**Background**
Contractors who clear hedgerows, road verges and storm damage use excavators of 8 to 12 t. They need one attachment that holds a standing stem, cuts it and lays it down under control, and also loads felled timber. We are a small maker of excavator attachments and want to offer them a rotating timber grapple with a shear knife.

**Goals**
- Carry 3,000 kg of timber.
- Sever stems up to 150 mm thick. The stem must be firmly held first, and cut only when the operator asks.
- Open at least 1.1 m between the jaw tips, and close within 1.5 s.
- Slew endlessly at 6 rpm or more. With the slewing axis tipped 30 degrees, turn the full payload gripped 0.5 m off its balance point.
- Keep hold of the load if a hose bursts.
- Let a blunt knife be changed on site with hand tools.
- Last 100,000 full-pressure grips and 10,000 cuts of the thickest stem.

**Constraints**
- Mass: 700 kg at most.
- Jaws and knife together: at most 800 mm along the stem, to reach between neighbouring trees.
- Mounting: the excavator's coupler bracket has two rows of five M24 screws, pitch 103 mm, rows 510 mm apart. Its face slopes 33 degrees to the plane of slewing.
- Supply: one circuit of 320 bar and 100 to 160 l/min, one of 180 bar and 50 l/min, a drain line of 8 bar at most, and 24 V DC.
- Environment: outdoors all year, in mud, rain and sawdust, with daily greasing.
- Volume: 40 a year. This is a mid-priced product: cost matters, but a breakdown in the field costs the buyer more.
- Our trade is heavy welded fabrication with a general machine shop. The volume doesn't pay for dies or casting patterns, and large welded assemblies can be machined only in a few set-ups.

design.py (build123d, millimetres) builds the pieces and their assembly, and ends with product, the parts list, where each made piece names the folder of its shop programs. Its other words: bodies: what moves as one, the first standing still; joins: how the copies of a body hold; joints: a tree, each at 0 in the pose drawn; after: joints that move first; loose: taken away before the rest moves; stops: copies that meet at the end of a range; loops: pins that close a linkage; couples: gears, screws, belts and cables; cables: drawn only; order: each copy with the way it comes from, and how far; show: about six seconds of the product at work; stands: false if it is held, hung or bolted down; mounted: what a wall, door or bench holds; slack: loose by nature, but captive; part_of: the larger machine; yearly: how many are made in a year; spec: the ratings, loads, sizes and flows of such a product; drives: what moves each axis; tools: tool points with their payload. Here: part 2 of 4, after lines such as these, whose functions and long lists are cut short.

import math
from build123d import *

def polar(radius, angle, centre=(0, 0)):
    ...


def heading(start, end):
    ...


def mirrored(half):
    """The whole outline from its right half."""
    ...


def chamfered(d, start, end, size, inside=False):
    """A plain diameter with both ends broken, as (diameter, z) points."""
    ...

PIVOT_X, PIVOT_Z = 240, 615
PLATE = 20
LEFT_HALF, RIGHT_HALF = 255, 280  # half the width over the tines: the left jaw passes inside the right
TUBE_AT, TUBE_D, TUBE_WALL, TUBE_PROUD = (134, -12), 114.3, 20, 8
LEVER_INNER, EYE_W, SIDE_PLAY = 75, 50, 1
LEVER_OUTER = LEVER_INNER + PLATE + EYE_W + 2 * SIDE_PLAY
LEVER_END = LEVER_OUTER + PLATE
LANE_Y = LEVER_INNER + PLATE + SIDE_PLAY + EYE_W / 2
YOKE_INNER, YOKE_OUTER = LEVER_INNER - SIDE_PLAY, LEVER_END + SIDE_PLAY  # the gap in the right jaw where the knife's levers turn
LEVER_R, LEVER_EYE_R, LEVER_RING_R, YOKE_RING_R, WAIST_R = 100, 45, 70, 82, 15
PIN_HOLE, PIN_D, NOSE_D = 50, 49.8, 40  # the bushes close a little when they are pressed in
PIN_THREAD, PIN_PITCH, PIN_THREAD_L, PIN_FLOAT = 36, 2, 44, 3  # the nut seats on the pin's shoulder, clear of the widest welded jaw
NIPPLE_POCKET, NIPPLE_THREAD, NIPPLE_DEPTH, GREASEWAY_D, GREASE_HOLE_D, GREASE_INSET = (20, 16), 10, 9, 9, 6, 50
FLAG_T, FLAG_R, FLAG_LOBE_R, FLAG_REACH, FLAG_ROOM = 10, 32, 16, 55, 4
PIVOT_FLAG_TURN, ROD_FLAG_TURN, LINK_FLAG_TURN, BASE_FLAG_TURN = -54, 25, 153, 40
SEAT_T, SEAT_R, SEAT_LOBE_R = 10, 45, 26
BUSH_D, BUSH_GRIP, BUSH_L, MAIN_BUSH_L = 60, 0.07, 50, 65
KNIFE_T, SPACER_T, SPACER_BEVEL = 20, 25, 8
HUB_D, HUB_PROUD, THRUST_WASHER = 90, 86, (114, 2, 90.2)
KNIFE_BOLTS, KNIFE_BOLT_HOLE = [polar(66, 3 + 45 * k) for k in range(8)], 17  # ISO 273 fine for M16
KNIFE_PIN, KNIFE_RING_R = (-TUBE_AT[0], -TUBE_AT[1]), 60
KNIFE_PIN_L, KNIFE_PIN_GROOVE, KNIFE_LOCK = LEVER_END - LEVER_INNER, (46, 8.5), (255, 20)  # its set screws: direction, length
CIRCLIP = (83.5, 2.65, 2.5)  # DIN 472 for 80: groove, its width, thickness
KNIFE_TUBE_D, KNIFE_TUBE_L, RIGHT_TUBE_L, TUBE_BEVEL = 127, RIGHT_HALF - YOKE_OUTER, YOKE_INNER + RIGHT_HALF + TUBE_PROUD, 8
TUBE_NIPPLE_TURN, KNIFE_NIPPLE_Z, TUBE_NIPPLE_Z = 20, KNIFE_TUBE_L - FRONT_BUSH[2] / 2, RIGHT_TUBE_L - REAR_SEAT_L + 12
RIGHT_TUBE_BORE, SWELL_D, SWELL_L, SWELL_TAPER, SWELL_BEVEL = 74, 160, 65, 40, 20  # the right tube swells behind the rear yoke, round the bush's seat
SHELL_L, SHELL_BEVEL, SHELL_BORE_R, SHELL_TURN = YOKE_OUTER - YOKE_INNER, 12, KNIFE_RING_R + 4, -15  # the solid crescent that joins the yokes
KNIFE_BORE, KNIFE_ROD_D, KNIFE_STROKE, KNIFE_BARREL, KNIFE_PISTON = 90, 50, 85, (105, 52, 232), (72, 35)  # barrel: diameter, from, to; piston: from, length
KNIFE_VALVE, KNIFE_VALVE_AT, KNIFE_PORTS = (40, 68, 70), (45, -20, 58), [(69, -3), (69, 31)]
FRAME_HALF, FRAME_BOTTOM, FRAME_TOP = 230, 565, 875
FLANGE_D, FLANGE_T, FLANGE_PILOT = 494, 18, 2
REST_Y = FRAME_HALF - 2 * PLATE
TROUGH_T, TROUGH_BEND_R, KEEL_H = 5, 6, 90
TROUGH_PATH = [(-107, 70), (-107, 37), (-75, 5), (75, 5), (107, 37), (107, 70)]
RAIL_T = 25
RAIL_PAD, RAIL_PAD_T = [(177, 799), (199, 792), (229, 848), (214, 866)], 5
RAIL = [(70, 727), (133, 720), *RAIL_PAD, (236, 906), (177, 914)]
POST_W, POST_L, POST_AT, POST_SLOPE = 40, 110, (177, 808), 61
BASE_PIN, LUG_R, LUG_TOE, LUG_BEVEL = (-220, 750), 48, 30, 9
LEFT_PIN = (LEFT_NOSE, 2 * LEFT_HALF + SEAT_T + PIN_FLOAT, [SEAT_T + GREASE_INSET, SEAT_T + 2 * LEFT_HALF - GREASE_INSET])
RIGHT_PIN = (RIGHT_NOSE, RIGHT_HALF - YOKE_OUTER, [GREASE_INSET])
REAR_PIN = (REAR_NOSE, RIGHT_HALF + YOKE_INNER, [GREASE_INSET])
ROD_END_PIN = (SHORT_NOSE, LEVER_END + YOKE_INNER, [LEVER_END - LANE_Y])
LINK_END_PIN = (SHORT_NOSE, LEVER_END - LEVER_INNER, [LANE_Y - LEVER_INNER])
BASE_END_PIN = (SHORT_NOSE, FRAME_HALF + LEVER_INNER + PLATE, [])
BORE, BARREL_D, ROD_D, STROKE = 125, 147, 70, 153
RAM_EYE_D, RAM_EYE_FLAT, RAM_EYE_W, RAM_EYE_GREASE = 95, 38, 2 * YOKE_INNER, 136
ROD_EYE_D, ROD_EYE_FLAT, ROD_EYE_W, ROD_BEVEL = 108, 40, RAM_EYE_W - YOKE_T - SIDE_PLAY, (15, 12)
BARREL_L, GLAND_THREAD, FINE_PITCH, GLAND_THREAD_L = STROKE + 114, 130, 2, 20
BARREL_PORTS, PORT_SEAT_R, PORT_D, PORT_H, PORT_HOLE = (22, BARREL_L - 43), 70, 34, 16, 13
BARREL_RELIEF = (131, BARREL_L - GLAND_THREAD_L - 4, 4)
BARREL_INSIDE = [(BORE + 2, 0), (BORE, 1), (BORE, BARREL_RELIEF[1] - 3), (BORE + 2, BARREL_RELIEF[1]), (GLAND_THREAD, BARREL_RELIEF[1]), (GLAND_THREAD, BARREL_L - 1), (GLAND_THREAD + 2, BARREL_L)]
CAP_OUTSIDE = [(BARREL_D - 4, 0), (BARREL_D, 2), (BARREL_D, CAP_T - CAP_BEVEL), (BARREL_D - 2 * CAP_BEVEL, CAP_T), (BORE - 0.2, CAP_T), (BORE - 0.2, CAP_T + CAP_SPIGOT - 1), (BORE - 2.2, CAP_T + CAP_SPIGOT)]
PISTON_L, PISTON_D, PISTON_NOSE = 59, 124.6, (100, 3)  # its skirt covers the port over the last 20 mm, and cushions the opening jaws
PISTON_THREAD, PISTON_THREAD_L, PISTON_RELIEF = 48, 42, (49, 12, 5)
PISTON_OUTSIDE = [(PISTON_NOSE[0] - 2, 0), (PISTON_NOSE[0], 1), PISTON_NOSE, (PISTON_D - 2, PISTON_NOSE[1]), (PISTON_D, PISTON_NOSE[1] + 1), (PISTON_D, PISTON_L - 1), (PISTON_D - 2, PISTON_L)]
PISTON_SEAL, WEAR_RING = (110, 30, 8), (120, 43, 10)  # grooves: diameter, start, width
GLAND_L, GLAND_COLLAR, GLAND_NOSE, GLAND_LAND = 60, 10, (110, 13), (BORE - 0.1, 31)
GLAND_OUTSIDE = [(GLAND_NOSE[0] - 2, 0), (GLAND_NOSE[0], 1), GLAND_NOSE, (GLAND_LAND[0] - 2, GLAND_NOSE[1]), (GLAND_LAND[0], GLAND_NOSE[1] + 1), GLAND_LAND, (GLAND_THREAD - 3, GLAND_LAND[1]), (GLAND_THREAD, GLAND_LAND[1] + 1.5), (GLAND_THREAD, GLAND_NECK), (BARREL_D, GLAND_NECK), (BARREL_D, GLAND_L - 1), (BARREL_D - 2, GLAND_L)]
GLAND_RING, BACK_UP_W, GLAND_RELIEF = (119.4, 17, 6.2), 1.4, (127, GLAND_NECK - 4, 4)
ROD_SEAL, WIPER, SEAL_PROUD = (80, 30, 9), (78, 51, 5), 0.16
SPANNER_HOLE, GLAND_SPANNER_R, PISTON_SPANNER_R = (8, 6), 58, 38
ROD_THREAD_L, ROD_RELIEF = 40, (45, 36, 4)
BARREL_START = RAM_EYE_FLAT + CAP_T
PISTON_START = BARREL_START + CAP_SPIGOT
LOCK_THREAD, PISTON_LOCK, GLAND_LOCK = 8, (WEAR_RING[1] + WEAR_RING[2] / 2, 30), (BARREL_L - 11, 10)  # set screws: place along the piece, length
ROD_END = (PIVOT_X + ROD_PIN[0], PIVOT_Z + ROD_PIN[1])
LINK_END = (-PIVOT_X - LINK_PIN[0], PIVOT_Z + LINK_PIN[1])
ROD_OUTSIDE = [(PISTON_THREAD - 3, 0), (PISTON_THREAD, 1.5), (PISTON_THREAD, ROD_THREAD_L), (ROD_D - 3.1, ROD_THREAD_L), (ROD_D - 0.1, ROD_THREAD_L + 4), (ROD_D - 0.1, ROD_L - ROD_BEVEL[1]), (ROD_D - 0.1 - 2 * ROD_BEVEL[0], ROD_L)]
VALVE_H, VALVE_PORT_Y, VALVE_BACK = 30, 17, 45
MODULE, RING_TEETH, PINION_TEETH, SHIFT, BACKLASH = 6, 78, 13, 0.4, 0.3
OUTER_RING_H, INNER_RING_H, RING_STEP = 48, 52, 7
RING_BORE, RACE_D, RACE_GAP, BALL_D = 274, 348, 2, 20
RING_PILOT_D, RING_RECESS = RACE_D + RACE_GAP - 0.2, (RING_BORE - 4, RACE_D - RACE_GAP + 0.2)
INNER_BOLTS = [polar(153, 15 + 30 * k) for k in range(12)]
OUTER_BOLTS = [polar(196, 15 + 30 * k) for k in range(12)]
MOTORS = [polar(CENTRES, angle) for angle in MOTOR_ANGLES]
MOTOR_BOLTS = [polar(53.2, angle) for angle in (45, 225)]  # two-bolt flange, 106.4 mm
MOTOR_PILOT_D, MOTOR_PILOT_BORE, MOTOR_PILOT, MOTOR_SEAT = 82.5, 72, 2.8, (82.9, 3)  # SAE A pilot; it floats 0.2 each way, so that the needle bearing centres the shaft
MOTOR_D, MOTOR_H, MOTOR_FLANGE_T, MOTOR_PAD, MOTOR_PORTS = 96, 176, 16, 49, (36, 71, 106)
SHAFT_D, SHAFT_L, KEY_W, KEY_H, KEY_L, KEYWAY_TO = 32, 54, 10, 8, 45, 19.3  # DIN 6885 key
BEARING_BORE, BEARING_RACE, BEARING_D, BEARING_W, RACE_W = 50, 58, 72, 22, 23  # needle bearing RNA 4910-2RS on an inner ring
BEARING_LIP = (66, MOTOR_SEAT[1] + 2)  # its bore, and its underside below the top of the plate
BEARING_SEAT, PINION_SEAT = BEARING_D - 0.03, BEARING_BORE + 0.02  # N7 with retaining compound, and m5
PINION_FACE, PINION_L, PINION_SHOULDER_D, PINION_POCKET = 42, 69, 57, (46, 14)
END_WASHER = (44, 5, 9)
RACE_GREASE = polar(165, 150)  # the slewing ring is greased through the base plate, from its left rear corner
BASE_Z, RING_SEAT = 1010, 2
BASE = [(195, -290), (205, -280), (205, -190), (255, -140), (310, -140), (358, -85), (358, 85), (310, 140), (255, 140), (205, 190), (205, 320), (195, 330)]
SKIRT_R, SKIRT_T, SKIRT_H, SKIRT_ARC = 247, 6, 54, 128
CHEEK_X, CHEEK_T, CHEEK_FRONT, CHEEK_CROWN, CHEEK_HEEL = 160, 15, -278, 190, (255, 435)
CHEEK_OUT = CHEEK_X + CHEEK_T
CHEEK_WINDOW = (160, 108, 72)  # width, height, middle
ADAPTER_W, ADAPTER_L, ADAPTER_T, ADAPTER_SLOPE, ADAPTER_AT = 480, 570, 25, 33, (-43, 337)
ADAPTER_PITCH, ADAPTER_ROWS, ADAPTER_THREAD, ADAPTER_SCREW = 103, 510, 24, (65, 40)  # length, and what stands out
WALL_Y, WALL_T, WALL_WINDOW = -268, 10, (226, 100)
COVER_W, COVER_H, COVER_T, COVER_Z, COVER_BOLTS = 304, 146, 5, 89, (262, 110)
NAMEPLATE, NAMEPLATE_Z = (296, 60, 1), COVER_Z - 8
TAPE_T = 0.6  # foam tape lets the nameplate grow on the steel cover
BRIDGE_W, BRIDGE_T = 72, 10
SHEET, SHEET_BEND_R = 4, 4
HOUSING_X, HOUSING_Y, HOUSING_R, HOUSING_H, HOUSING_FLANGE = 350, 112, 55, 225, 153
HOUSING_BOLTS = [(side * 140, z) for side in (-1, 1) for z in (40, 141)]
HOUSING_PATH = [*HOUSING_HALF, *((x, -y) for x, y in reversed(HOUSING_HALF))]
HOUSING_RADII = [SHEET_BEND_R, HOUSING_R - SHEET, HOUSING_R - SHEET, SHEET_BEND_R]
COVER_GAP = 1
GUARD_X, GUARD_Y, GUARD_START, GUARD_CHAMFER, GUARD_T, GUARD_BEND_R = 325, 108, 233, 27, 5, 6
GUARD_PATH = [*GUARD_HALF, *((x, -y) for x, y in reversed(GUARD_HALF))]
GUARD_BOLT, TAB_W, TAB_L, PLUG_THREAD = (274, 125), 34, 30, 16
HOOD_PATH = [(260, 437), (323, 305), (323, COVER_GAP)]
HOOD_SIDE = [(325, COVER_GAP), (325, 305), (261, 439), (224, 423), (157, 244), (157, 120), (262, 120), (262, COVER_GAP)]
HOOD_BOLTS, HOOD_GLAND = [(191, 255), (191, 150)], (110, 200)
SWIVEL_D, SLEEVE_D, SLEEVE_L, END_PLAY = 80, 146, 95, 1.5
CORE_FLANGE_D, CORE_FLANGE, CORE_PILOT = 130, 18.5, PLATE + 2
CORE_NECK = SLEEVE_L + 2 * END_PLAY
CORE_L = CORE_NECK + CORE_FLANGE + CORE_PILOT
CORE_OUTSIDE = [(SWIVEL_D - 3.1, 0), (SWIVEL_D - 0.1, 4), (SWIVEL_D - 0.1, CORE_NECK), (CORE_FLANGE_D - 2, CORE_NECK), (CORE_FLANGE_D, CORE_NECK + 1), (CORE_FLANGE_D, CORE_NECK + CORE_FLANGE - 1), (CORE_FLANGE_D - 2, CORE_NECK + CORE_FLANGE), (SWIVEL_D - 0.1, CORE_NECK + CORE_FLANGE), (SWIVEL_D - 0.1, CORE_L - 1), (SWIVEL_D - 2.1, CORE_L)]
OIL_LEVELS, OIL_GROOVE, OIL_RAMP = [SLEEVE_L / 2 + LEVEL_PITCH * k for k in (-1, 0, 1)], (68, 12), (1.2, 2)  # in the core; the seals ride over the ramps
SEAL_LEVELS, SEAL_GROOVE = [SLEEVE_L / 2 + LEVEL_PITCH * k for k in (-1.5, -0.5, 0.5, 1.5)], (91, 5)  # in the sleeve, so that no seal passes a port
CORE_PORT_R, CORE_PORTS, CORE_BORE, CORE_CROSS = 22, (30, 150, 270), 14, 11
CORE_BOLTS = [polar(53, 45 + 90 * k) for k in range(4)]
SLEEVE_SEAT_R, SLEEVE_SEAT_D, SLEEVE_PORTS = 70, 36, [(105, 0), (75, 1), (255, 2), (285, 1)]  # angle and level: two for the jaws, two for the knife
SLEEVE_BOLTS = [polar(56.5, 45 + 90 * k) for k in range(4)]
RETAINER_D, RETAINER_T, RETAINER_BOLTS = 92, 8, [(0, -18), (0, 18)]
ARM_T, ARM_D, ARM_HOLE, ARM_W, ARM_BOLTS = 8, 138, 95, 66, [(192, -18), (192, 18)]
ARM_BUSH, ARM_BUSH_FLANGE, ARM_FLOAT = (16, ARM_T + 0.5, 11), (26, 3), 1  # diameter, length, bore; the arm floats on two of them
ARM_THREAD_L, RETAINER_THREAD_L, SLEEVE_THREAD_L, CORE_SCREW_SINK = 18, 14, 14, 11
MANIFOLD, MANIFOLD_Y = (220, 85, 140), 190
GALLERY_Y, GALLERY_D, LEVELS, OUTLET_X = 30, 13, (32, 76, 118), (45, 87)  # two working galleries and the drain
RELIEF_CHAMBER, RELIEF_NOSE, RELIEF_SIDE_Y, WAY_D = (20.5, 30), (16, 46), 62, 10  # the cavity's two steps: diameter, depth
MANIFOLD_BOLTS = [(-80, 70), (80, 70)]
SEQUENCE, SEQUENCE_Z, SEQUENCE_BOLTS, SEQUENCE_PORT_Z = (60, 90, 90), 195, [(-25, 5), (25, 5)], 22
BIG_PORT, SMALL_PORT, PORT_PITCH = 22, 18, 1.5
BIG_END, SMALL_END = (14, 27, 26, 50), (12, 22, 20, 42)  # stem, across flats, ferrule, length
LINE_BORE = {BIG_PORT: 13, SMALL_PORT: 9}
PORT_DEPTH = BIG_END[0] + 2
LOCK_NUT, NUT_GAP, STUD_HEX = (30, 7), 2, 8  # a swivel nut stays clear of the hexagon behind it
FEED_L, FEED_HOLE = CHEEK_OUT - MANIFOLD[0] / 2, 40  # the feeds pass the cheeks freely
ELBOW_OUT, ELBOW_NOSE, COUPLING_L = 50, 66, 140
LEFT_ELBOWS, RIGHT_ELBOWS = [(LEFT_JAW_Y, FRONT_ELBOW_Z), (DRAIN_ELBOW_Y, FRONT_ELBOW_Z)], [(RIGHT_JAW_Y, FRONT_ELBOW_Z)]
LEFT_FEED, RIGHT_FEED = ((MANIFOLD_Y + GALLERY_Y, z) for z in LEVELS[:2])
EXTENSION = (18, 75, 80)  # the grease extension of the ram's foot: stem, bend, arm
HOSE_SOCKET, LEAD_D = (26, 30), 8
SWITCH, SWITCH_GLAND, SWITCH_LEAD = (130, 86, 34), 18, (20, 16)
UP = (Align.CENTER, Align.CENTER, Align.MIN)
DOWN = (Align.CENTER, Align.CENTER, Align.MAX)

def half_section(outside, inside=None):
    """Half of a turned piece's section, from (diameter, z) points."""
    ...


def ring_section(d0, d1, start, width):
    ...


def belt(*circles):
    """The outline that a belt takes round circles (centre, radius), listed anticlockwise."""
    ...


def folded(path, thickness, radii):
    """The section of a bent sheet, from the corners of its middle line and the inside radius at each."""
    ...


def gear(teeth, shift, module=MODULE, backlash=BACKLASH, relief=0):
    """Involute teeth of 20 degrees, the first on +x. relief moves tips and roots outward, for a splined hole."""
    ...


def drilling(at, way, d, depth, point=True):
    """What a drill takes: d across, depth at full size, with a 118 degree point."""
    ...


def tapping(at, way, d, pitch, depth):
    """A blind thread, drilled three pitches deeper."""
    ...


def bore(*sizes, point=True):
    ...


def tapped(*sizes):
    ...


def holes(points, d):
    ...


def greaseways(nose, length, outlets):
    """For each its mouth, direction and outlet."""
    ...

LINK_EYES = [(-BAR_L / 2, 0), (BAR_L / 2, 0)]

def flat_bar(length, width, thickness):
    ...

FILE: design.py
def make_rest_trough():
    with BuildPart() as trough:
        extrude(folded(TROUGH_PATH, TROUGH_T, 4 * [TROUGH_BEND_R]), 2 * REST_Y, dir=(0, 0, 1))
    return trough.part


def make_rest_keel():  # it carries the stem's push from the trough to the ends
    return flat_bar(2 * REST_Y, KEEL_H, PLATE)


def make_wedge_rail():
    with BuildPart() as rail:
        with BuildSketch():
            Polygon(*RAIL, align=None)
        extrude(amount=RAIL_T)
    return rail.part


def make_rail_pad():
    with BuildPart() as pad:
        with BuildSketch():
            Polygon(*RAIL_PAD, align=None)
        extrude(amount=RAIL_PAD_T)
    return pad.part


def make_rail_post():
    with BuildPart() as post:
        Box(POST_L, POST_W, POST_W)
    return post.part


# ================================================================ ram


def welded_eye(d, flat, width, grease):
    with BuildPart() as eye:
        revolve(half_section(chamfered(d, 0, width, 1), chamfered(BUSH_D, 0, width, 1, True)), Axis.Z)
        with Locations((flat, 0, 0)):
            Box(d, d, width, align=(Align.MIN, Align.CENTER, Align.MIN), mode=Mode.SUBTRACT)
        bore((*polar(d / 2, grease), width / 2), (*polar(-1, grease), 0), NIPPLE_THREAD, d / 4)
    return eye.part


RAM_EYE, ROD_EYE = (RAM_EYE_D, RAM_EYE_FLAT, RAM_EYE_W, RAM_EYE_GREASE), (ROD_EYE_D, ROD_EYE_FLAT, ROD_EYE_W, 210)


def make_ram_eye():
    return welded_eye(*RAM_EYE)


def make_rod_eye():
    return welded_eye(*ROD_EYE)


def make_barrel_cap():
    with BuildPart() as cap:
        revolve(half_section(CAP_OUTSIDE), Axis.Z)
    return cap.part


def make_barrel():
    with BuildPart() as barrel:
        revolve(half_section([(BARREL_D, 0), (BARREL_D, BARREL_L)], BARREL_INSIDE), Axis.Z)
        revolve(ring_section(BORE + 1, *BARREL_RELIEF), Axis.Z, mode=Mode.SUBTRACT)
        for z in BARREL_PORTS:
            bore((BARREL_D / 2, 0, z), (-1, 0, 0), PORT_D + 1, BARREL_D / 2 - PORT_SEAT_R, point=False)
            bore((BARREL_D / 2, 0, z), (-1, 0, 0), PORT_HOLE, 15)
        bore((-BARREL_D / 2, 0, GLAND_LOCK[0]), (1, 0, 0), LOCK_THREAD, GLAND_LOCK[1])
    return barrel.part


def make_port_boss():
    with BuildPart() as boss:
        revolve(half_section(chamfered(PORT_D, 0, PORT_H, 1), chamfered(BIG_PORT, 0, PORT_H, 0.5, True)), Axis.Z)
    return boss.part


def make_piston():
    floor = PISTON_RELIEF[1]
    with BuildPart() as piston:
        revolve(half_section(PISTON_OUTSIDE, [(0, 0), (0, floor), (PISTON_THREAD, floor), (PISTON_THREAD, PISTON_L - 1), (PISTON_THREAD + 2, PISTON_L)]), Axis.Z)
        revolve(ring_section(PISTON_THREAD - 1, *PISTON_RELIEF), Axis.Z, mode=Mode.SUBTRACT)
        for groove in (PISTON_SEAL, WEAR_RING):
            revolve(ring_section(BORE, *groove), Axis.Z, mode=Mode.SUBTRACT)
        for side in (-1, 1):
            bore((side * PISTON_SPANNER_R, 0, 0), (0, 0, 1), *SPANNER_HOLE)
        bore((BORE / 2, 0, PISTON_LOCK[0]), (-1, 0, 0), LOCK_THREAD, (BORE - PISTON_THREAD) / 2 + 1)
    return piston.part


def make_gland():
    with BuildPart() as gland:
        revolve(half_section(GLAND_OUTSIDE, chamfered(ROD_D, 0, GLAND_L, 1, True)), Axis.Z)
        for groove in (GLAND_RING, GLAND_RELIEF):
            revolve(ring_section(GLAND_THREAD, *groove), Axis.Z, mode=Mode.SUBTRACT)
        for groove in (ROD_SEAL, WIPER):
            revolve(ring_section(ROD_D - 1, *groove), Axis.Z, mode=Mode.SUBTRACT)
        for side in (-1, 1):
            bore((side * GLAND_SPANNER_R, 0, GLAND_L), (0, 0, -1), *SPANNER_HOLE)
    return gland.part


def make_rod():
    with BuildPart() as rod:
        revolve(half_section(ROD_OUTSIDE), Axis.Z)
        revolve(ring_section(PISTON_THREAD, *ROD_RELIEF), Axis.Z, mode=Mode.SUBTRACT)
    return rod.part


# ================================================================ head


def motor_bolts():
    return [(x + dx, y + dy) for x, y in MOTORS for dx, dy in MOTOR_BOLTS]


GUARD_BOLTS = [(sx * GUARD_BOLT[0], sy * GUARD_BOLT[1]) for sx in (1, -1) for sy in (-1, 1)]
MANIFOLD_FEET = [(x, MANIFOLD_Y + y) for x, y in MANIFOLD_BOLTS]
RACE_RUN = (sum(BASE[-3]) + RACE_GREASE[0] - RACE_GREASE[1]) / math.sqrt(2)
RACE_NIPPLE, RACE_OUT, RACE_IN = (*polar(RACE_RUN, 135, RACE_GREASE), PLATE / 2), (*polar(1, 135), 0), (*polar(-1, 135), 0)
RACE_GREASEWAYS = [(RACE_NIPPLE, RACE_IN, GREASEWAY_D, RACE_RUN + 4), ((*RACE_GREASE, RING_SEAT), (0, 0, 1), GREASE_HOLE_D, PLATE / 2 - RING_SEAT)]
SEQUENCE_HOLES = [(y, SEQUENCE_Z + z) for y, z in SEQUENCE_BOLTS]


def make_base_plate():
    with BuildPart() as plate:
        with BuildSketch() as outline:
            Polygon(*mirrored(BASE), align=None)
            fillet(outline.vertices().filter_by(lambda v: abs(v.Y) < 200), 30)
            holes([(0, 0)], SWIVEL_D)
            holes(MOTORS, BEARING_LIP[0])
            holes(INNER_BOLTS, 16)
            holes(motor_bolts(), 12)
            holes(CORE_BOLTS + GUARD_BOLTS, 10)
            holes(MANIFOLD_FEET, 11)
        extrude(amount=PLATE)
        for x, y in MOTORS:
            bore((x, y, PLATE), (0, 0, -1), *MOTOR_SEAT, point=False)
            bore((x, y, 0), (0, 0, 1), BEARING_SEAT, PLATE - BEARING_LIP[1], point=False)
        revolve(ring_section(*RING_RECESS, 0, RING_SEAT), Axis.Z, mode=Mode.SUBTRACT)
        bore(RACE_NIPPLE, RACE_IN, NIPPLE_THREAD, NIPPLE_DEPTH, point=False)
        for way in RACE_GREASEWAYS:
            bore(*way)
    return plate.part


def under_adapter(y):
    return ADAPTER_AT[1] + (y - ADAPTER_AT[0]) * math.tan(math.radians(ADAPTER_SLOPE))


def cheek(elbows, feed, valve_holes=()):
    with BuildPart() as plate:
        with BuildSketch():
            Polygon((CHEEK_FRONT, 0), (CHEEK_HEEL[0], 0), CHEEK_HEEL, *[(y, under_adapter(y)) for y in (CHEEK_CROWN, CHEEK_FRONT)], align=None)
            with Locations((0, CHEEK_WINDOW[2])):
                RectangleRounded(*CHEEK_WINDOW[:2], 15, mode=Mode.SUBTRACT)
            holes(elbows, BIG_PORT + 0.5)
            holes([feed], FEED_HOLE)
            if valve_holes:
                holes(valve_holes, 11)
            holes(HOUSING_BOLTS + HOOD_BOLTS, 10)
        extrude(amount=CHEEK_T)
    return plate.part


def make_left_cheek():
    return cheek(LEFT_ELBOWS, LEFT_FEED)


def make_right_cheek():
    return cheek(RIGHT_ELBOWS, RIGHT_FEED, SEQUENCE_HOLES)


ADAPTER_HOLES = [(k * ADAPTER_PITCH, side * ADAPTER_ROWS / 2) for side in (-1, 1) for k in range(-2, 3)]


def make_adapter_plate():
    with BuildPart() as plate:
        with BuildSketch():
            RectangleRounded(ADAPTER_W, ADAPTER_L, 3)
            holes(ADAPTER_HOLES, ADAPTER_THREAD)  # M24, for the coupler bracket
        extrude(amount=ADAPTER_T)
    return plate.part


COVER_HOLES = [(sx * COVER_BOLTS[0] / 2, COVER_Z + sy * COVER_BOLTS[1] / 2) for sx in (-1, 1) for sy in (-1, 1)]


def make_front_wall():
    with BuildPart() as wall:
        with BuildSketch():
            Rectangle(2 * CHEEK_X, under_adapter(WALL_Y), align=(Align.CENTER, Align.MIN))
            with Locations((0, COVER_Z)):
                RectangleRounded(*WALL_WINDOW, 15, mode=Mode.SUBTRACT)
            holes(COVER_HOLES, 10)
        extrude(amount=WALL_T)
    return wall.part


def make_front_cover():
    with BuildPart() as cover:
        with BuildSketch():
            with Locations((0, COVER_Z)):
                RectangleRounded(COVER_W, COVER_H, 10)
            holes(COVER_HOLES, 11)
        extrude(amount=COVER_T)
    return cover.part


def make_bridge():
    return flat_bar(2 * CHEEK_X, BRIDGE_W, BRIDGE_T)


def make_skirt():
    with BuildPart() as skirt:
        revolve(ring_section(2 * SKIRT_R, 2 * (SKIRT_R + SKIRT_T), 0, SKIRT_H), Axis.Z, SKIRT_ARC)
    return skirt.part


def make_housing_wall():
    with BuildPart() as wall:
        extrude(folded(HOUSING_PATH, SHEET, HOUSING_RADII), HOUSING_H, dir=(0, 0, 1))
        for y, z in HOUSING_BOLTS:
            bore((CHEEK_OUT, y, z - COVER_GAP), (1, 0, 0), 11, SHEET, point=False)
    return wall.part


def make_housing_lid():
    with BuildPart() as lid:
        with BuildSketch() as outline:
            with Locations((CHEEK_OUT, 0)):
                Rectangle(HOUSING_X - CHEEK_OUT, 2 * HOUSING_Y, align=(Align.MIN, Align.CENTER))
            fillet(outline.vertices().group_by(Axis.X)[-1], HOUSING_R)
        extrude(amount=SHEET)
    return lid.part


def make_guard_wall():
    with BuildPart() as wall:
        extrude(folded(GUARD_PATH, GUARD_T, 4 * [GUARD_BEND_R]), SKIRT_H, dir=(0, 0, 1))
        bore((GUARD_X, 0, SKIRT_H / 2), (-1, 0, 0), PLUG_THREAD, GUARD_T, point=False)  # the teeth are greased here
    return wall.part


def make_guard_floor():
    corner = GUARD_CHAMFER + 2
    with BuildPart() as floor:
        with BuildSketch() as outline:
            with Locations((GUARD_START, 0)):
                Rectangle(GUARD_X - GUARD_START, 2 * GUARD_Y, align=(Align.MIN, Align.CENTER))
            chamfer(outline.vertices().group_by(Axis.X)[-1], corner)
            holes([(0, 0)], FLANGE_D + 8)
        extrude(amount=SHEET)
    return floor.part


def make_guard_tab():
    with BuildPart() as tab:
        with BuildSketch() as outline:
            Rectangle(TAB_W, TAB_L, align=(Align.CENTER, Align.MIN))
            fillet(outline.vertices().group_by(Axis.Y)[-1], 10)
            holes([(0, GUARD_BOLT[1] - GUARD_Y)], 11)
        extrude(amount=GUARD_T)
    return tab.part


def make_hood_side():
    with BuildPart() as side:
        with BuildSketch():
            Polygon(*HOOD_SIDE, align=None)
            holes(HOOD_BOLTS, 11)
        extrude(amount=SHEET)
    return side.part


def make_hood_back():
    with BuildPart() as back:
        extrude(folded(HOOD_PATH, SHEET, [SHEET_BEND_R]), 2 * CHEEK_OUT, dir=(0, 0, 1))
        bore((HOOD_PATH[-1][0] + SHEET / 2, HOOD_GLAND[1], CHEEK_OUT + HOOD_GLAND[0]), (-1, 0, 0), PLUG_THREAD, SHEET, point=False)
    return back.part


# ================================================================ slewing drive, swivel and manifold

PINION_NECK = PINION_L + MOTOR_PILOT - BEARING_LIP[1] - (BEARING_W + RACE_W) / 2
PINION_HUB = [(PINION_SHOULDER_D, PINION_FACE), (PINION_SHOULDER_D, PINION_NECK), (PINION_SEAT, PINION_NECK), (PINION_SEAT, PINION_L - 1), (PINION_SEAT - 2, PINION_L)]
PINION_INSIDE = [(PINION_POCKET[0], 0), PINION_POCKET, (SHAFT_D, PINION_POCKET[1]), (SHAFT_D, PINION_L - 1), (SHAFT_D + 2, PINION_L)]


def make_pinion():
    with BuildPart() as pinion:
        extrude(gear(PINION_TEETH, SHIFT), PINION_FACE, dir=(0, 0, 1))
        revolve(half_section(PINION_HUB), Axis.Z)
        revolve(half_section(PINION_INSIDE), Axis.Z, mode=Mode.SUBTRACT)
        Box(KEYWAY_TO, KEY_W, PINION_L, align=(Align.MIN, Align.CENTER, Align.MIN), mode=Mode.SUBTRACT)
    return pinion.part


def washer(outside, thickness, inside):
    with BuildPart() as disc:
        with BuildSketch():
            Circle(outside / 2)
            holes([(0, 0)], inside)
        extrude(amount=thickness)
    return disc.part


def make_end_washer():
    return washer(*END_WASHER)


def make_swivel_retainer():
    with BuildPart() as retainer:
        with BuildSketch():
            Circle(RETAINER_D / 2)
            holes(RETAINER_BOLTS, 9)
        extrude(amount=RETAINER_T)
    return retainer.part


def oil_ramps(z):
    half, (drop, run) = OIL_GROOVE[1] / 2, OIL_RAMP
    return [(SWIVEL_D, z - half - run), (SWIVEL_D - 2 * drop, z - half), (SWIVEL_D - 2 * drop, z + half), (SWIVEL_D, z + half + run)]


def make_swivel_core():
    with BuildPart() as core:
        revolve(half_section(CORE_OUTSIDE), Axis.Z)
        for angle, level in zip(CORE_PORTS, OIL_LEVELS):
            z, top = level + END_PLAY, (*polar(CORE_PORT_R, angle), CORE_L)
            revolve(ring_section(SWIVEL_D, OIL_GROOVE[0], z - OIL_GROOVE[1] / 2, OIL_GROOVE[1]), Axis.Z, mode=Mode.SUBTRACT)
            ramps = oil_ramps(z)
            revolve(half_section([(SWIVEL_D + 2, ramps[0][1]), (SWIVEL_D + 2, ramps[-1][1])], ramps), Axis.Z, mode=Mode.SUBTRACT)
            tapped(top, (0, 0, -1), BIG_PORT, PORT_PITCH, PORT_DEPTH)
            bore(top, (0, 0, -1), CORE_BORE, CORE_L - z + CORE_BORE / 2)
            bore((*polar(SWIVEL_D / 2, angle), z), (*polar(-1, angle), 0), CORE_CROSS, SWIVEL_D / 2 - CORE_PORT_R)
        for x, y in CORE_BOLTS:
            bore((x, y, CORE_NECK), (0, 0, 1), 11, CORE_FLANGE, point=False)
            bore((x, y, CORE_NECK), (0, 0, 1), 18, CORE_SCREW_SINK, point=False)
        for x, y in RETAINER_BOLTS:
            tapped((x, y, 0), (0, 0, 1), 8, 1.25, RETAINER_THREAD_L)
    return core.part


def make_swivel_sleeve():
    with BuildPart() as sleeve:
        revolve(half_section(chamfered(SLEEVE_D, 0, SLEEVE_L, 1), chamfered(SWIVEL_D, 0, SLEEVE_L, 2, True)), Axis.Z)
        for z in SEAL_LEVELS:
            revolve(ring_section(SWIVEL_D - 1, SEAL_GROOVE[0], z - SEAL_GROOVE[1] / 2, SEAL_GROOVE[1]), Axis.Z, mode=Mode.SUBTRACT)
        for angle, level in SLEEVE_PORTS:
            seat, inward = (*polar(SLEEVE_SEAT_R, angle), OIL_LEVELS[level]), (*polar(-1, angle), 0)
            bore(seat, tuple(-v for v in inward), SLEEVE_SEAT_D, SLEEVE_D / 2 - SLEEVE_SEAT_R, point=False)
            tapped(seat, inward, BIG_PORT, PORT_PITCH, PORT_DEPTH - 1)
            bore(seat, inward, LINE_BORE[BIG_PORT], SLEEVE_SEAT_R - SWIVEL_D / 2 + 2)
        for x, y in SLEEVE_BOLTS:
            tapped((x, y, 0), (0, 0, 1), 8, 1.25, SLEEVE_THREAD_L)
    return sleeve.part


def make_swivel_arm():
    with BuildPart() as arm:
        with BuildSketch() as outline:
            Circle(ARM_D / 2)
            Rectangle(ARM_BOLTS[0][0] + 16, ARM_W, align=(Align.MIN, Align.CENTER))
            fillet(outline.vertices().filter_by(lambda v: v.X > 0 and abs(v.Y) > 1), 10)
            holes([(0, 0)], ARM_HOLE)
            holes(SLEEVE_BOLTS, 9)
            holes(ARM_BOLTS, ARM_BUSH[0] + 2 * ARM_FLOAT)
        extrude(amount=ARM_T)
    return arm.part

ARM_BUSH_L = ARM_BUSH[1] + ARM_BUSH_FLANGE[1]
ARM_BUSH_OUTSIDE = [(ARM_BUSH[0] - 1, 0), (ARM_BUSH[0], 0.5), ARM_BUSH[:2], (ARM_BUSH_FLANGE[0], ARM_BUSH[1]), (ARM_BUSH_FLANGE[0], ARM_BUSH_L)]


def make_arm_bush():
    with BuildPart() as bush:
        revolve(half_section(ARM_BUSH_OUTSIDE, [(ARM_BUSH[2], 0), (ARM_BUSH[2], ARM_BUSH_L)]), Axis.Z)
    return bush.part


# Each gallery serves all four motors. The relief's nose opens into the first; its side port is led to the second.
OUTLETS = [((side * x, 0, z), (0, 1, 0)) for side in (-1, 1) for z in LEVELS for x in OUTLET_X] + [((0, 0, LEVELS[2]), (0, 1, 0))]
GALLERY_ENDS = [((side * MANIFOLD[0] / 2, GALLERY_Y, z), (-side, 0, 0)) for z in LEVELS for side in (-1, 1)]
RELIEF_MOUTH, RELIEF_CROSS = (((0, MANIFOLD[1], z), (0, -1, 0)) for z in LEVELS[:2])
RELIEF_RISER = ((0, RELIEF_SIDE_Y, MANIFOLD[2]), (0, 0, -1))
FEEDS = [GALLERY_ENDS[0], GALLERY_ENDS[3]]
PLUGGED = [end for end in GALLERY_ENDS if end not in FEEDS] + [RELIEF_CROSS, RELIEF_RISER]
CAVITIES = [(*RELIEF_MOUTH, *RELIEF_NOSE)]  # reamed; the chamber's cone leads the cartridge's one seal in, and it passes no cross hole
MANIFOLD_WAYS = [
    (*RELIEF_MOUTH, *RELIEF_CHAMBER),
    (*RELIEF_RISER, WAY_D, MANIFOLD[2] - LEVELS[0]),
    *[(*end, WAY_D, MANIFOLD[1] - GALLERY_Y) for end in (RELIEF_MOUTH, RELIEF_CROSS)],
    *[(*end, GALLERY_D, MANIFOLD[0] / 2 + 1) for end in GALLERY_ENDS],
    *[(*outlet, WAY_D, GALLERY_Y) for outlet in OUTLETS],
]
MANIFOLD_THREADS = [
    *[(*port, SMALL_PORT, PORT_PITCH, SMALL_END[0] + 1) for port in OUTLETS + PLUGGED],
    *[(*port, BIG_PORT, PORT_PITCH, BIG_END[0] + 1) for port in FEEDS + [RELIEF_MOUTH]],
    *[((x, y, 0), (0, 0, 1), 10, 1.5, 23) for x, y in MANIFOLD_BOLTS],
]


def make_manifold():
    with BuildPart() as block:
        Box(*MANIFOLD, align=(Align.CENTER, Align.MIN, Align.MIN))
        add([tapping(*port) for port in MANIFOLD_THREADS], mode=Mode.SUBTRACT)
        add([drilling(*way) for way in CAVITIES + MANIFOLD_WAYS], mode=Mode.SUBTRACT)
    return block.part


# ================================================================ bought parts


def hexagon(across_flats):
    with BuildSketch(mode=Mode.PRIVATE) as shape:
        RegularPolygon(across_flats / 2, 6, major_radius=False)
    return shape.sketch


CAP_HEADS = {8: (13, 6), 10: (16, 8), 12: (18, 10), 16: (24, 14), 24: (36, 19)}  # ISO 4762: head, key
HEX_HEADS = {10: (16, 6.4), 12: (18, 7.5)}  # ISO 4017: across flats, height


def make_cap_screw(d, length):
    head, key = CAP_HEADS[d]
    with BuildPart() as screw:
        revolve(half_section([(d - 1.2, -length), (d, 0.6 - length), (d, 0), (head, 0), (head, 0.9 * d), (head - 0.18 * d, d)]), Axis.Z)
        extrude(Plane.XY.offset(d) * hexagon(key), -0.55 * d, mode=Mode.SUBTRACT)
    return screw.part


def make_hex_screw(d, length):
    flats, height = HEX_HEADS[d]
    with BuildPart() as screw:
        extrude(hexagon(flats), height)
        revolve(half_section([(flats, 0), (1.2 * flats, 0.2 * height), (1.2 * flats, 0.8 * height), (flats, height)]), Axis.Z, mode=Mode.INTERSECT)
        revolve(half_section([(d - 1.2, -length), (d, 0.6 - length), (d, 0)]), Axis.Z)
    return screw.part


def make_set_screw(d, length):  # ISO 4026
    with BuildPart() as screw:
        revolve(half_section([(d - 1.2, -length), (d, 0.6 - length), (d, 0)]), Axis.Z)
        extrude(hexagon(d / 2), -0.39 * length, mode=Mode.SUBTRACT)
    return screw.part


def make_lock_nut(d, flats, height, total):
    with BuildPart() as nut:
        extrude(hexagon(flats), height)
        revolve(half_section([(0.94 * flats, height), (0.94 * flats, total - 1), (0.8 * flats, total)]), Axis.Z)
        Cylinder(d / 2, total, align=UP, mode=Mode.SUBTRACT)
    return nut.part


def make_grease_nipple():  # DIN 71412 A, M10 x 1
    with BuildPart() as nipple:
        extrude(hexagon(11), 3)
        revolve(half_section([(NIPPLE_THREAD, -6), (NIPPLE_THREAD, 0), (7, 0), (7, 4), (4.5, 6), (6.5, 8), (6.5, 9), (4, 11)]), Axis.Z)
    return nipple.part


def make_grease_extension():
    rise, bend, arm = EXTENSION
    with BuildPart() as extension:
        extrude(hexagon(17), rise + 8)
        Cylinder(NIPPLE_THREAD / 2, 6, align=DOWN)
        with Locations(Location((0, 0, rise), (0, bend, 0))):
            Cylinder(7, arm, align=UP)
        for start, length in ((arm - 42, 18), (arm - 20, 20)):
            extrude(Location((0, 0, rise), (0, bend, 0)) * Pos(0, 0, start) * hexagon(19), length)
    return extension.part


def make_bush(inside, outside, length):
    with BuildPart() as bush:
        revolve(half_section(chamfered(outside + BUSH_GRIP, 0, length, 1), chamfered(inside, 0, length, 0.5, True)), Axis.Z)
        bore((outside / 2 + 1, 0, length / 2), (-1, 0, 0), GREASE_HOLE_D, (outside - inside) / 2 + 3)
    return bush.part


def make_circlip():
    with BuildPart() as clip:
        with BuildSketch():
            Circle(CIRCLIP[0] / 2)
            with Locations((1.5, 0)):
                Circle(CIRCLIP[0] / 2 - 5.5, mode=Mode.SUBTRACT)
            Rectangle(CIRCLIP[0], 18, align=(Align.MIN, Align.CENTER), mode=Mode.SUBTRACT)
        extrude(amount=CIRCLIP[2])
    return clip.part


def ram_eye_at(z):
    with BuildSketch(Plane.XZ, mode=Mode.PRIVATE) as eye:
        with Locations((0, z)):
            Circle(LEVER_EYE_R)
            Circle(PIN_HOLE / 2, mode=Mode.SUBTRACT)
    return eye.sketch


def make_knife_barrel():
    """z along the ram from its foot pin, x up; the lock valve is part of it."""
    (d, start, end), (piston, piston_l) = KNIFE_BARREL, KNIFE_PISTON
    with BuildPart() as barrel:
        revolve(half_section(chamfered(d, start, end, 3)), Axis.Z)
        extrude(ram_eye_at(0), EYE_W / 2, both=True)
        with Locations((0, 0, start)):
            Box(2 * LEVER_EYE_R - 20, EYE_W, start - PIN_HOLE / 2 - 2, align=DOWN)
        with Locations(KNIFE_VALVE_AT):
            Box(*KNIFE_VALVE, align=Align.MIN)
        bore((0, 0, piston), (0, 0, 1), KNIFE_BORE, piston_l + KNIFE_STROKE, point=False)
        bore((0, 0, piston), (0, 0, 1), KNIFE_ROD_D, end, point=False)
        for x, y in KNIFE_PORTS:
            bore((x, y, KNIFE_VALVE_AT[2] + KNIFE_VALVE[2]), (0, 0, -1), SMALL_PORT, SMALL_END[0] + 2)
    return barrel.part


def make_knife_rod():
    start, length = KNIFE_PISTON
    with BuildPart() as rod:
        revolve(half_section([(KNIFE_BORE - 0.1, start), (KNIFE_BORE - 0.1, start + length), (KNIFE_ROD_D - 0.1, start + length), (KNIFE_ROD_D - 0.1, 2 * PIVOT_X - 35)]), Axis.Z)
        extrude(ram_eye_at(2 * PIVOT_X), EYE_W / 2, both=True)
    return rod.part


def make_seal(groove, face):
    """Drawn free: it fills the floor of its groove, and its lip stands proud of the face that it runs on."""
    floor, width = groove[0], groove[-1]
    lip = face + SEAL_PROUD * (face - floor)
    with BuildPart() as seal:
        revolve(half_section([(floor, 0.1), (floor, width - 0.1)], [(lip, 0.3 * width), (lip, 0.7 * width)]), Axis.Z)
    return seal.part


def make_wear_ring():
    with BuildPart() as ring:
        revolve(ring_section(WEAR_RING[0], BORE - 0.1, 0.1, WEAR_RING[-1] - 0.2), Axis.Z)
    return ring.part


def make_o_ring(inside, cord):
    with BuildPart() as ring:
        Torus((inside + cord) / 2, cord / 2)
    return ring.part


def make_inner_ring():
    with BuildPart() as ring:
        with BuildSketch():
            Circle((RACE_D - RACE_GAP) / 2)
            holes([(0, 0)], RING_BORE)
            holes(INNER_BOLTS, 17.5)
        extrude(amount=INNER_RING_H)
        with Locations((0, 0, OUTER_RING_H / 2 - RING_STEP)):
            Torus(RACE_D / 2, BALL_D / 2)
        bore((*RACE_GREASE, INNER_RING_H), (0, 0, -1), GREASE_HOLE_D, INNER_RING_H / 3)  # it leads on to the race
    return ring.part


def make_toothed_ring():
    with BuildPart() as voids:
        Cylinder((RACE_D + RACE_GAP) / 2, OUTER_RING_H, align=UP)
        with Locations((0, 0, OUTER_RING_H / 2)):
            Torus(RACE_D / 2, BALL_D / 2 + 0.05)
        with Locations(*OUTER_BOLTS):
            Cylinder(8, 30, align=UP)
    return Solid.extrude(gear(RING_TEETH, -SHIFT), (0, 0, OUTER_RING_H)) - voids.part


def make_motor_case():
    with BuildPart() as case:
        Cylinder(MOTOR_D / 2, MOTOR_H, align=UP)
        chamfer(case.edges().sort_by(Axis.Z)[-1], 6)
        Box(MOTOR_PAD, 30, MOTOR_PORTS[-1] + 18, align=(Align.MAX, Align.CENTER, Align.MIN))
        with Locations(*MOTOR_BOLTS):
            Cylinder(11, MOTOR_H, align=UP, mode=Mode.SUBTRACT)
        with BuildSketch():
            for bolt in MOTOR_BOLTS:
                add(belt(((0, 0), MOTOR_D / 2 - 2), (bolt, 12)))
            holes(MOTOR_BOLTS, 13.5)
        extrude(amount=MOTOR_FLANGE_T)
        revolve(ring_section(MOTOR_PILOT_BORE, MOTOR_PILOT_D, -MOTOR_PILOT, MOTOR_PILOT), Axis.Z)
        Cylinder(21.05, 40, align=UP, mode=Mode.SUBTRACT)
        for z in MOTOR_PORTS:
            bore((-MOTOR_PAD, 0, z), (1, 0, 0), SMALL_PORT, SMALL_END[0] + 2)
    return case.part


def make_motor_shaft():
    end = -MOTOR_PILOT - SHAFT_L
    with BuildPart() as shaft:
        revolve(half_section([(SHAFT_D - 2, end), (SHAFT_D - 0.02, end + 1), (SHAFT_D - 0.02, -MOTOR_PILOT), (42, -MOTOR_PILOT), (42, 39.9)]), Axis.Z)
        with BuildSketch(Plane.YZ.offset(SHAFT_D / 2 - 5)):
            with Locations((0, end + SHAFT_L / 2)):
                SlotOverall(KEY_L, KEY_W, rotation=90)
        extrude(amount=KEY_H, mode=Mode.SUBTRACT)
        bore((0, 0, end), (0, 0, 1), 8, 22)
    return shaft.part


def make_key():
    with BuildPart() as key:
        with BuildSketch(Plane.YZ.offset(SHAFT_D / 2 - 5)):
            SlotOverall(KEY_L, KEY_W - 0.02, rotation=90)
        extrude(amount=KEY_H)
    return key.part


def make_bearing_inner():
    with BuildPart() as ring:
        revolve(half_section(chamfered(BEARING_RACE - 0.04, 0, RACE_W, 0.6), [(BEARING_BORE, 0), (BEARING_BORE, RACE_W)]), Axis.Z)
    return ring.part


def make_bearing_outer():
    return washer(BEARING_D, BEARING_W, BEARING_RACE)


def make_hose_end(thread, sizes):
    stem, flats, ferrule, length = sizes
    with BuildPart() as end:
        extrude(hexagon(flats), stem)
        revolve(half_section([(thread, -stem), (thread, 0), (ferrule - 6, 0), (ferrule - 6, stem + 3), (ferrule, stem + 4), (ferrule, length)]), Axis.Z)
        with Locations((0, 0, -stem)):
            Cylinder(LINE_BORE[thread] / 2, stem + length, align=UP, mode=Mode.SUBTRACT)
    return end.part


def make_hose_nut(thread, sizes):
    """Its cone seats on the end of the stud."""
    stem, flats, ferrule, length = sizes
    with BuildPart() as end:
        extrude(hexagon(thread + 6), stem + 6)
        Cylinder(ferrule / 2, length, align=UP)
        Cylinder(thread / 2, stem, align=UP, mode=Mode.SUBTRACT)
        Cylinder(LINE_BORE[thread] / 2, length, align=UP, mode=Mode.SUBTRACT)
    return end.part


def make_motor_stud():
    stem, flats = SMALL_END[:2]
    with BuildPart() as stud:
        extrude(hexagon(flats), STUD_HEX)
        revolve(ring_section(0, SMALL_PORT, -stem, 2 * stem + STUD_HEX + NUT_GAP), Axis.Z)
        bore((0, 0, -stem), (0, 0, 1), LINE_BORE[SMALL_PORT], 3 * stem)
    return stud.part


def make_bulkhead_nut():
    with BuildPart() as nut:
        with BuildSketch():
            add(hexagon(LOCK_NUT[0]))
            holes([(0, 0)], BIG_PORT)
        extrude(amount=LOCK_NUT[1])
    return nut.part


def make_feed_adaptor():
    stem = BIG_END[0]
    with BuildPart() as adaptor:
        extrude(hexagon(30), FEED_L)
        Cylinder(BIG_PORT / 2, stem, align=DOWN)
        bore((0, 0, FEED_L), (0, 0, -1), BIG_PORT, PORT_DEPTH)
        bore((0, 0, FEED_L), (0, 0, -1), LINE_BORE[BIG_PORT], FEED_L + stem)
    return adaptor.part


def make_elbow(stem):
    """The stem points to -z, the hose leaves along +x."""
    with BuildPart() as elbow:
        with BuildLine(Plane.XZ) as run:
            FilletPolyline((0, -stem), (0, ELBOW_OUT), (ELBOW_NOSE, ELBOW_OUT), radius=22)
        with BuildSketch(Plane.XY.offset(-stem)):
            Circle(8.5)
        sweep(path=run.line)
        extrude(hexagon(28), 22)
        Cylinder(BIG_PORT / 2, stem, align=DOWN)
        with BuildSketch(Plane.YZ.offset(ELBOW_NOSE)):
            with Locations((0, ELBOW_OUT)):
                Circle(12)
        extrude(amount=-34)
        with BuildSketch(Plane.XY.offset(-stem)):
            Circle(LINE_BORE[BIG_PORT] / 2)
        sweep(path=run.line, mode=Mode.SUBTRACT)
    return elbow.part


def make_plug(thread, stem, head, height):
    with BuildPart() as plug:
        revolve(half_section([(thread, -stem), (thread, 0), (head, 0), (head, height - 1), (head - 2, height)]), Axis.Z)
        extrude(Plane.XY.offset(height) * hexagon(8), -5, mode=Mode.SUBTRACT)
    return plug.part


def make_relief_valve():
    nose, chamber, stem = RELIEF_NOSE[0] - 0.1, RELIEF_CHAMBER[1] - 2, BIG_END[0]
    with BuildPart() as valve:
        extrude(hexagon(27), 12)
        revolve(half_section([(nose, 2 - RELIEF_NOSE[1]), (nose, -chamber), (nose + 1, -chamber), (nose + 1, -stem), (BIG_PORT, -stem), (BIG_PORT, 0), (19, 0), (19, 40)]), Axis.Z)
    return valve.part


# Its ports: from the excavator, on to the jaws, and to the knife
SEQUENCE_PORTS = [((-SEQUENCE[0], -15, 0), (1, 0, 0)), *(((-SEQUENCE[0] / 2, -SEQUENCE[1] / 2, side * SEQUENCE_PORT_Z), (0, 1, 0)) for side in (-1, 1))]
SEQUENCE_THREADS = [((0, y, z), (-1, 0, 0), 10, 20) for y, z in SEQUENCE_BOLTS]
COIL_PLUG = (-SEQUENCE[0] / 2, SEQUENCE[1] / 2 + 42, 62)


def make_solenoid_valve():
    """x = 0 is the face that lies on the cheek."""
    with BuildPart() as valve:
        Box(*SEQUENCE, align=(Align.MAX, Align.CENTER, Align.CENTER))
        with BuildSketch(Plane.XZ.offset(-SEQUENCE[1] / 2)):
            with Locations((COIL_PLUG[0], 0)):
                Circle(19)
        extrude(amount=-72)
        with Locations((*COIL_PLUG[:2], 0)):
            Box(28, 28, COIL_PLUG[2], align=UP)  # DIN 43650 plug with its diode
        extrude(Pos(COIL_PLUG[0], 0, SEQUENCE[2] / 2) * hexagon(27), 45)  # the sequence cartridge
        for port in [*((*port, BIG_PORT, PORT_DEPTH) for port in SEQUENCE_PORTS), *SEQUENCE_THREADS]:
            bore(*port, point=False)
    return valve.part


def make_lock_valve():
    """z along the ram from the first port, x away from the barrel; the pipe and its banjo come with the valve."""
    span, middle = BARREL_PORTS[1] - BARREL_PORTS[0], VALVE_H / 2
    with BuildPart() as valve:
        with Locations((0, 0, -VALVE_BACK)):
            Box(VALVE_H, 68, 80, align=(Align.MIN, Align.CENTER, Align.MIN))
        with Locations((middle, 0, 0)):
            Cylinder(9, span, align=UP)
        for side in (-1, 1):
            extrude(Pos(middle, side * 22, 80 - VALVE_BACK) * hexagon(22), 35)  # the shock reliefs
        with BuildSketch(Plane.YZ):
            with Locations((0, span)):
                Circle(PORT_D / 2)
        extrude(amount=VALVE_H)
        for z in (0, span):
            bore((0, 0, z), (1, 0, 0), BIG_PORT + 0.2, VALVE_H, point=False)
        for side in (-1, 1):
            bore((middle, side * VALVE_PORT_Y, -VALVE_BACK), (0, 0, 1), BIG_PORT, PORT_DEPTH)
    return valve.part


def make_banjo_bolt():
    with BuildPart() as bolt:
        extrude(hexagon(27), 9)
        Cylinder(BIG_PORT / 2, VALVE_H + BIG_END[0], align=DOWN)
        bore((0, 0, -VALVE_H - BIG_END[0]), (0, 0, 1), PORT_HOLE, VALVE_H)
    return bolt.part


def make_coupling():  # ISO 16028 flat-face coupling, size 19
    with BuildPart() as coupling:
        revolve(half_section([(29, 0), (29, 36), (20, 37), (20, 42), (30, 44), (30, 62), (38, 64), (38, 92), (44, 94), (44, 112), (42, 113), (42, 120), (44, 121), (44, COUPLING_L - 8), (38, COUPLING_L - 8), (38, COUPLING_L)]), Axis.Z)
        extrude(Plane.XY.offset(44) * hexagon(32), 16)
        extrude(Plane.XY.offset(66) * hexagon(38), 20)
        Cylinder(HOSE_SOCKET[0] / 2, HOSE_SOCKET[1], align=UP, mode=Mode.SUBTRACT)
    return coupling.part


def make_dust_cap():
    """Its strap ends in a ring behind the coupling's sleeve."""
    ring = 88 - (COUPLING_L - 8)
    with BuildPart() as cap:
        revolve(half_section([(44, 0), (44, 12)], [(37.9, 0), (37.9, 8), (0, 8), (0, 12)]), Axis.Z)
        revolve(ring_section(42, 48, ring, 3), Axis.Z)
        with BuildSketch(Plane.XZ):
            Polygon((22.5, ring), (24.5, ring), (24.5, 12), (20, 12), (20, 9), (22.5, 9), align=None)
        extrude(amount=3.5, both=True)
    return cap.part


def make_cable_gland():
    with BuildPart() as gland:
        extrude(hexagon(19), 3.5)
        revolve(half_section([(16, -8), (16, 0), (15.2, 0), (15.2, 5.5), (21.2, 5.5), (21.2, 19), (15.2, 25)], [(8, -8), (8, 25)]), Axis.Z)
        Cylinder(4, 4, align=UP, mode=Mode.SUBTRACT)
    return gland.part


def make_cable_plug():
    with BuildPart() as plug:
        revolve(half_section([(12, 0), (14, 22), (30, 36), (30, 48), (36, 48), (36, 70)]), Axis.Z)
        Cylinder(LEAD_D / 2, HOSE_SOCKET[1], align=UP, mode=Mode.SUBTRACT)
    return plug.part


def make_foot_switch():
    with BuildPart() as switch:
        Box(*SWITCH, align=(Align.MIN, Align.CENTER, Align.MIN))
        fillet(switch.edges(), 5)
        with Locations((SWITCH[0] / 2, 0, SWITCH[2])), GridLocations(9, 0, 11, 1):
            Box(4, SWITCH[1] - 14, 3, mode=Mode.SUBTRACT)  # the pedal's tread
        with BuildSketch(Plane.YZ):
            with Locations(SWITCH_LEAD):
                Circle(8)
        extrude(amount=-SWITCH_GLAND)
        bore((-SWITCH_GLAND, *SWITCH_LEAD), (1, 0, 0), LEAD_D, HOSE_SOCKET[1], point=False)
    return switch.part


def nameplate_layer(thickness):
    with BuildPart() as layer:
        with BuildSketch():
            RectangleRounded(*NAMEPLATE[:2], 6)
        extrude(amount=thickness)
    return layer.part


def make_nameplate():
    return nameplate_layer(NAMEPLATE[2])


def make_foam_tape():
    return nameplate_layer(TAPE_T)


# ================================================================ places


def facing(x, y, z, way=-1, turn=0):
    """Local z along way * y; local x turned up from +x by turn."""
    dx, dz = polar(1, turn)
    return Plane((x, y, z), x_dir=(dx, 0, dz), z_dir=(0, way, 0)).location


def pointing(at, way, x_dir=None):
    return (Plane(at, x_dir=x_dir, z_dir=way) if x_dir else Plane(at, z_dir=way)).location


def right(y):
    """A plate of the right jaw, from its rear face."""
    return facing(PIVOT_X, y, PIVOT_Z)


def left(y):
    """A plate of the left jaw, from its front face."""
    return facing(-PIVOT_X, y, PIVOT_Z, 1, 180)


def lip_place(side, heel, slope):
    along = polar(1, slope)
    return pointing((side * (PIVOT_X + heel[0]), 0, PIVOT_Z + heel[1]), (side * along[1], 0, -along[0]), (side * along[0], 0, along[1]))


def sideways(x, y=0, z=0):
    """A plate of the head that faces +x."""
    return pointing((x, y, BASE_Z + z), (1, 0, 0), (0, 1, 0))


def on_cheek(side, y, z, out=0):
    return pointing((side * (CHEEK_OUT + out), y, BASE_Z + z), (side, 0, 0), (0, 0, 1))


def on_manifold(at, way):
    return pointing((at[0], MANIFOLD_Y + at[1], BASE_Z + at[2]), tuple(-v for v in way), (0, 0, 1) if not way[2] else (1, 0, 0))


def on_round(d, angle, z):
    """On the side of a round piece, pointing outward."""
    return pointing((*polar(d / 2, angle), z), (*polar(1, angle), 0), (*polar(1, angle + 90), 0))


def below(x, y, z):
    return pointing((x, y, z), (0, 0, -1), (1, 0, 0))


def xyz(place, x=0, y=0, z=0):
    return [round(v, 2) for v in (place * Pos(x, y, z)).position]


def way_of(place, x=0, y=0, z=1):
    return [round(v, 4) for v in (place * Pos(x, y, z)).position - place.position]


RAM_SLOPE, BAR_SLOPE = heading(BASE_PIN, ROD_END), heading(LINK_END, ROD_END)
RAM_WAY, RAM_UP = ((x, 0, z) for x, z in (polar(1, RAM_SLOPE), polar(1, RAM_SLOPE + 90)))
RAM = pointing((BASE_PIN[0], 0, BASE_PIN[1]), RAM_WAY, RAM_UP)
FOOT = facing(BASE_PIN[0], YOKE_INNER, BASE_PIN[1], -1, RAM_SLOPE)
ROD_HEAD = facing(ROD_END[0], YOKE_INNER, ROD_END[1], -1, RAM_SLOPE + 180)
FOOT_GREASE, ROD_GREASE = (place * on_round(d, grease, width / 2) for place, (d, _, width, grease) in ((FOOT, RAM_EYE), (ROD_HEAD, ROD_EYE)))
LINK = facing((LINK_END[0] + ROD_END[0]) / 2, LANE_Y + EYE_W / 2, (LINK_END[1] + ROD_END[1]) / 2, -1, BAR_SLOPE)
EYE_BUSHES = [LINK * Pos(*eye) for eye in LINK_EYES] + [eye * Pos(0, 0, z) for eye, width in ((FOOT, RAM_EYE_W), (ROD_HEAD, ROD_EYE_W)) for z in (0, width - BUSH_L)]
VALVE = RAM * Pos(PORT_SEAT_R + PORT_H, 0, BARREL_START + BARREL_PORTS[0])
VALVE_ENDS = [VALVE * Pos(VALVE_H / 2, side * VALVE_PORT_Y, -VALVE_BACK) * Rot(180, 0, 0) for side in (-1, 1)]
PORTS = [RAM * pointing((PORT_SEAT_R, 0, BARREL_START + z), (1, 0, 0), (0, 1, 0)) for z in BARREL_PORTS]
RIB_YS, LEVER_YS = (-LEVER_END, -LEVER_INNER - PLATE, -PLATE / 2), (LEVER_INNER, LEVER_OUTER)
HUB = right(-RIGHT_HALF) * Pos(*TUBE_AT)
HOLDER = HUB * Pos(0, 0, THRUST_WASHER[1])
KNIFE_SCREWS = [HOLDER * Pos(x, y, SPACER_T + KNIFE_T) for x, y in KNIFE_BOLTS]
KNIFE_TUBE, RIGHT_TUBE = (right(y) * Pos(*TUBE_AT) * Rot(0, 0, TUBE_NIPPLE_TURN) for y in (-YOKE_OUTER, RIGHT_HALF + TUBE_PROUD))
TUBE_NIPPLES = [KNIFE_TUBE * on_round(KNIFE_TUBE_D, 0, KNIFE_NIPPLE_Z), RIGHT_TUBE * on_round(SWELL_D, 0, TUBE_NIPPLE_Z)]
SHELL = right(-YOKE_INNER) * Pos(*TUBE_AT) * Rot(0, 0, SHELL_TURN)
KNIFE_LEVERS = [right(-y) * Pos(*TUBE_AT) for y in (LEVER_OUTER, LEVER_INNER)]
KNIFE_LOCKERS = [lever * Pos(*KNIFE_PIN) * on_round(KNIFE_PIN_GROOVE[0] + 2 * KNIFE_LOCK[1], KNIFE_LOCK[0], PLATE / 2) for lever in KNIFE_LEVERS]
KNIFE_RAM = pointing((-PIVOT_X, -LANE_Y, PIVOT_Z), (1, 0, 0), (0, 0, 1))
KNIFE_ENDS = [KNIFE_RAM * Pos(x, y, KNIFE_VALVE_AT[2] + KNIFE_VALVE[2]) for x, y in KNIFE_PORTS]
PISTON_LOCKER = RAM * pointing((PISTON_THREAD / 2 + PISTON_LOCK[1], 0, PISTON_START + PISTON_LOCK[0]), (1, 0, 0))
GLAND_LOCKER = RAM * pointing((-GLAND_THREAD / 2 - GLAND_LOCK[1], 0, BARREL_START + GLAND_LOCK[0]), (-1, 0, 0))
# Each pin's flag: local z points away from the plate that it is screwed to, local x to its screw.
LEFT_FLAG = facing(-PIVOT_X, -LEFT_HALF - SEAT_T, PIVOT_Z, -1, 180 - PIVOT_FLAG_TURN)
RIGHT_FLAG = facing(PIVOT_X, -RIGHT_HALF, PIVOT_Z, -1, PIVOT_FLAG_TURN)
ROD_FLAG = facing(ROD_END[0], LEVER_END, ROD_END[1], 1, ROD_FLAG_TURN)
BASE_FLAG = facing(BASE_PIN[0], FRAME_HALF, BASE_PIN[1], 1, BASE_FLAG_TURN)
LINK_FLAG = facing(LINK_END[0], LEVER_INNER, LINK_END[1], -1, 180 - LINK_FLAG_TURN)
REAR_FLAG = facing(PIVOT_X, RIGHT_HALF, PIVOT_Z, 1, PIVOT_FLAG_TURN)
FLAGS = [LEFT_FLAG, RIGHT_FLAG, ROD_FLAG, BASE_FLAG, LINK_FLAG, REAR_FLAG]
FLIP, FLAG_HOLE = Rot(180, 0, 0), Pos(FLAG_REACH, 0, FLAG_T)
PIN_NIPPLES = [flag * FLIP * Pos(0, 0, mouth + way * NIPPLE_POCKET[1]) * Rot(180 * (way > 0), 0, 0) for flag, sizes in zip(FLAGS, (LEFT_PIN, RIGHT_PIN, ROD_END_PIN, BASE_END_PIN, LINK_END_PIN, REAR_PIN)) for mouth, way, _ in greaseways(*sizes)]
PIN_END = facing(-PIVOT_X, LEFT_HALF + PIN_FLOAT, PIVOT_Z, 1)
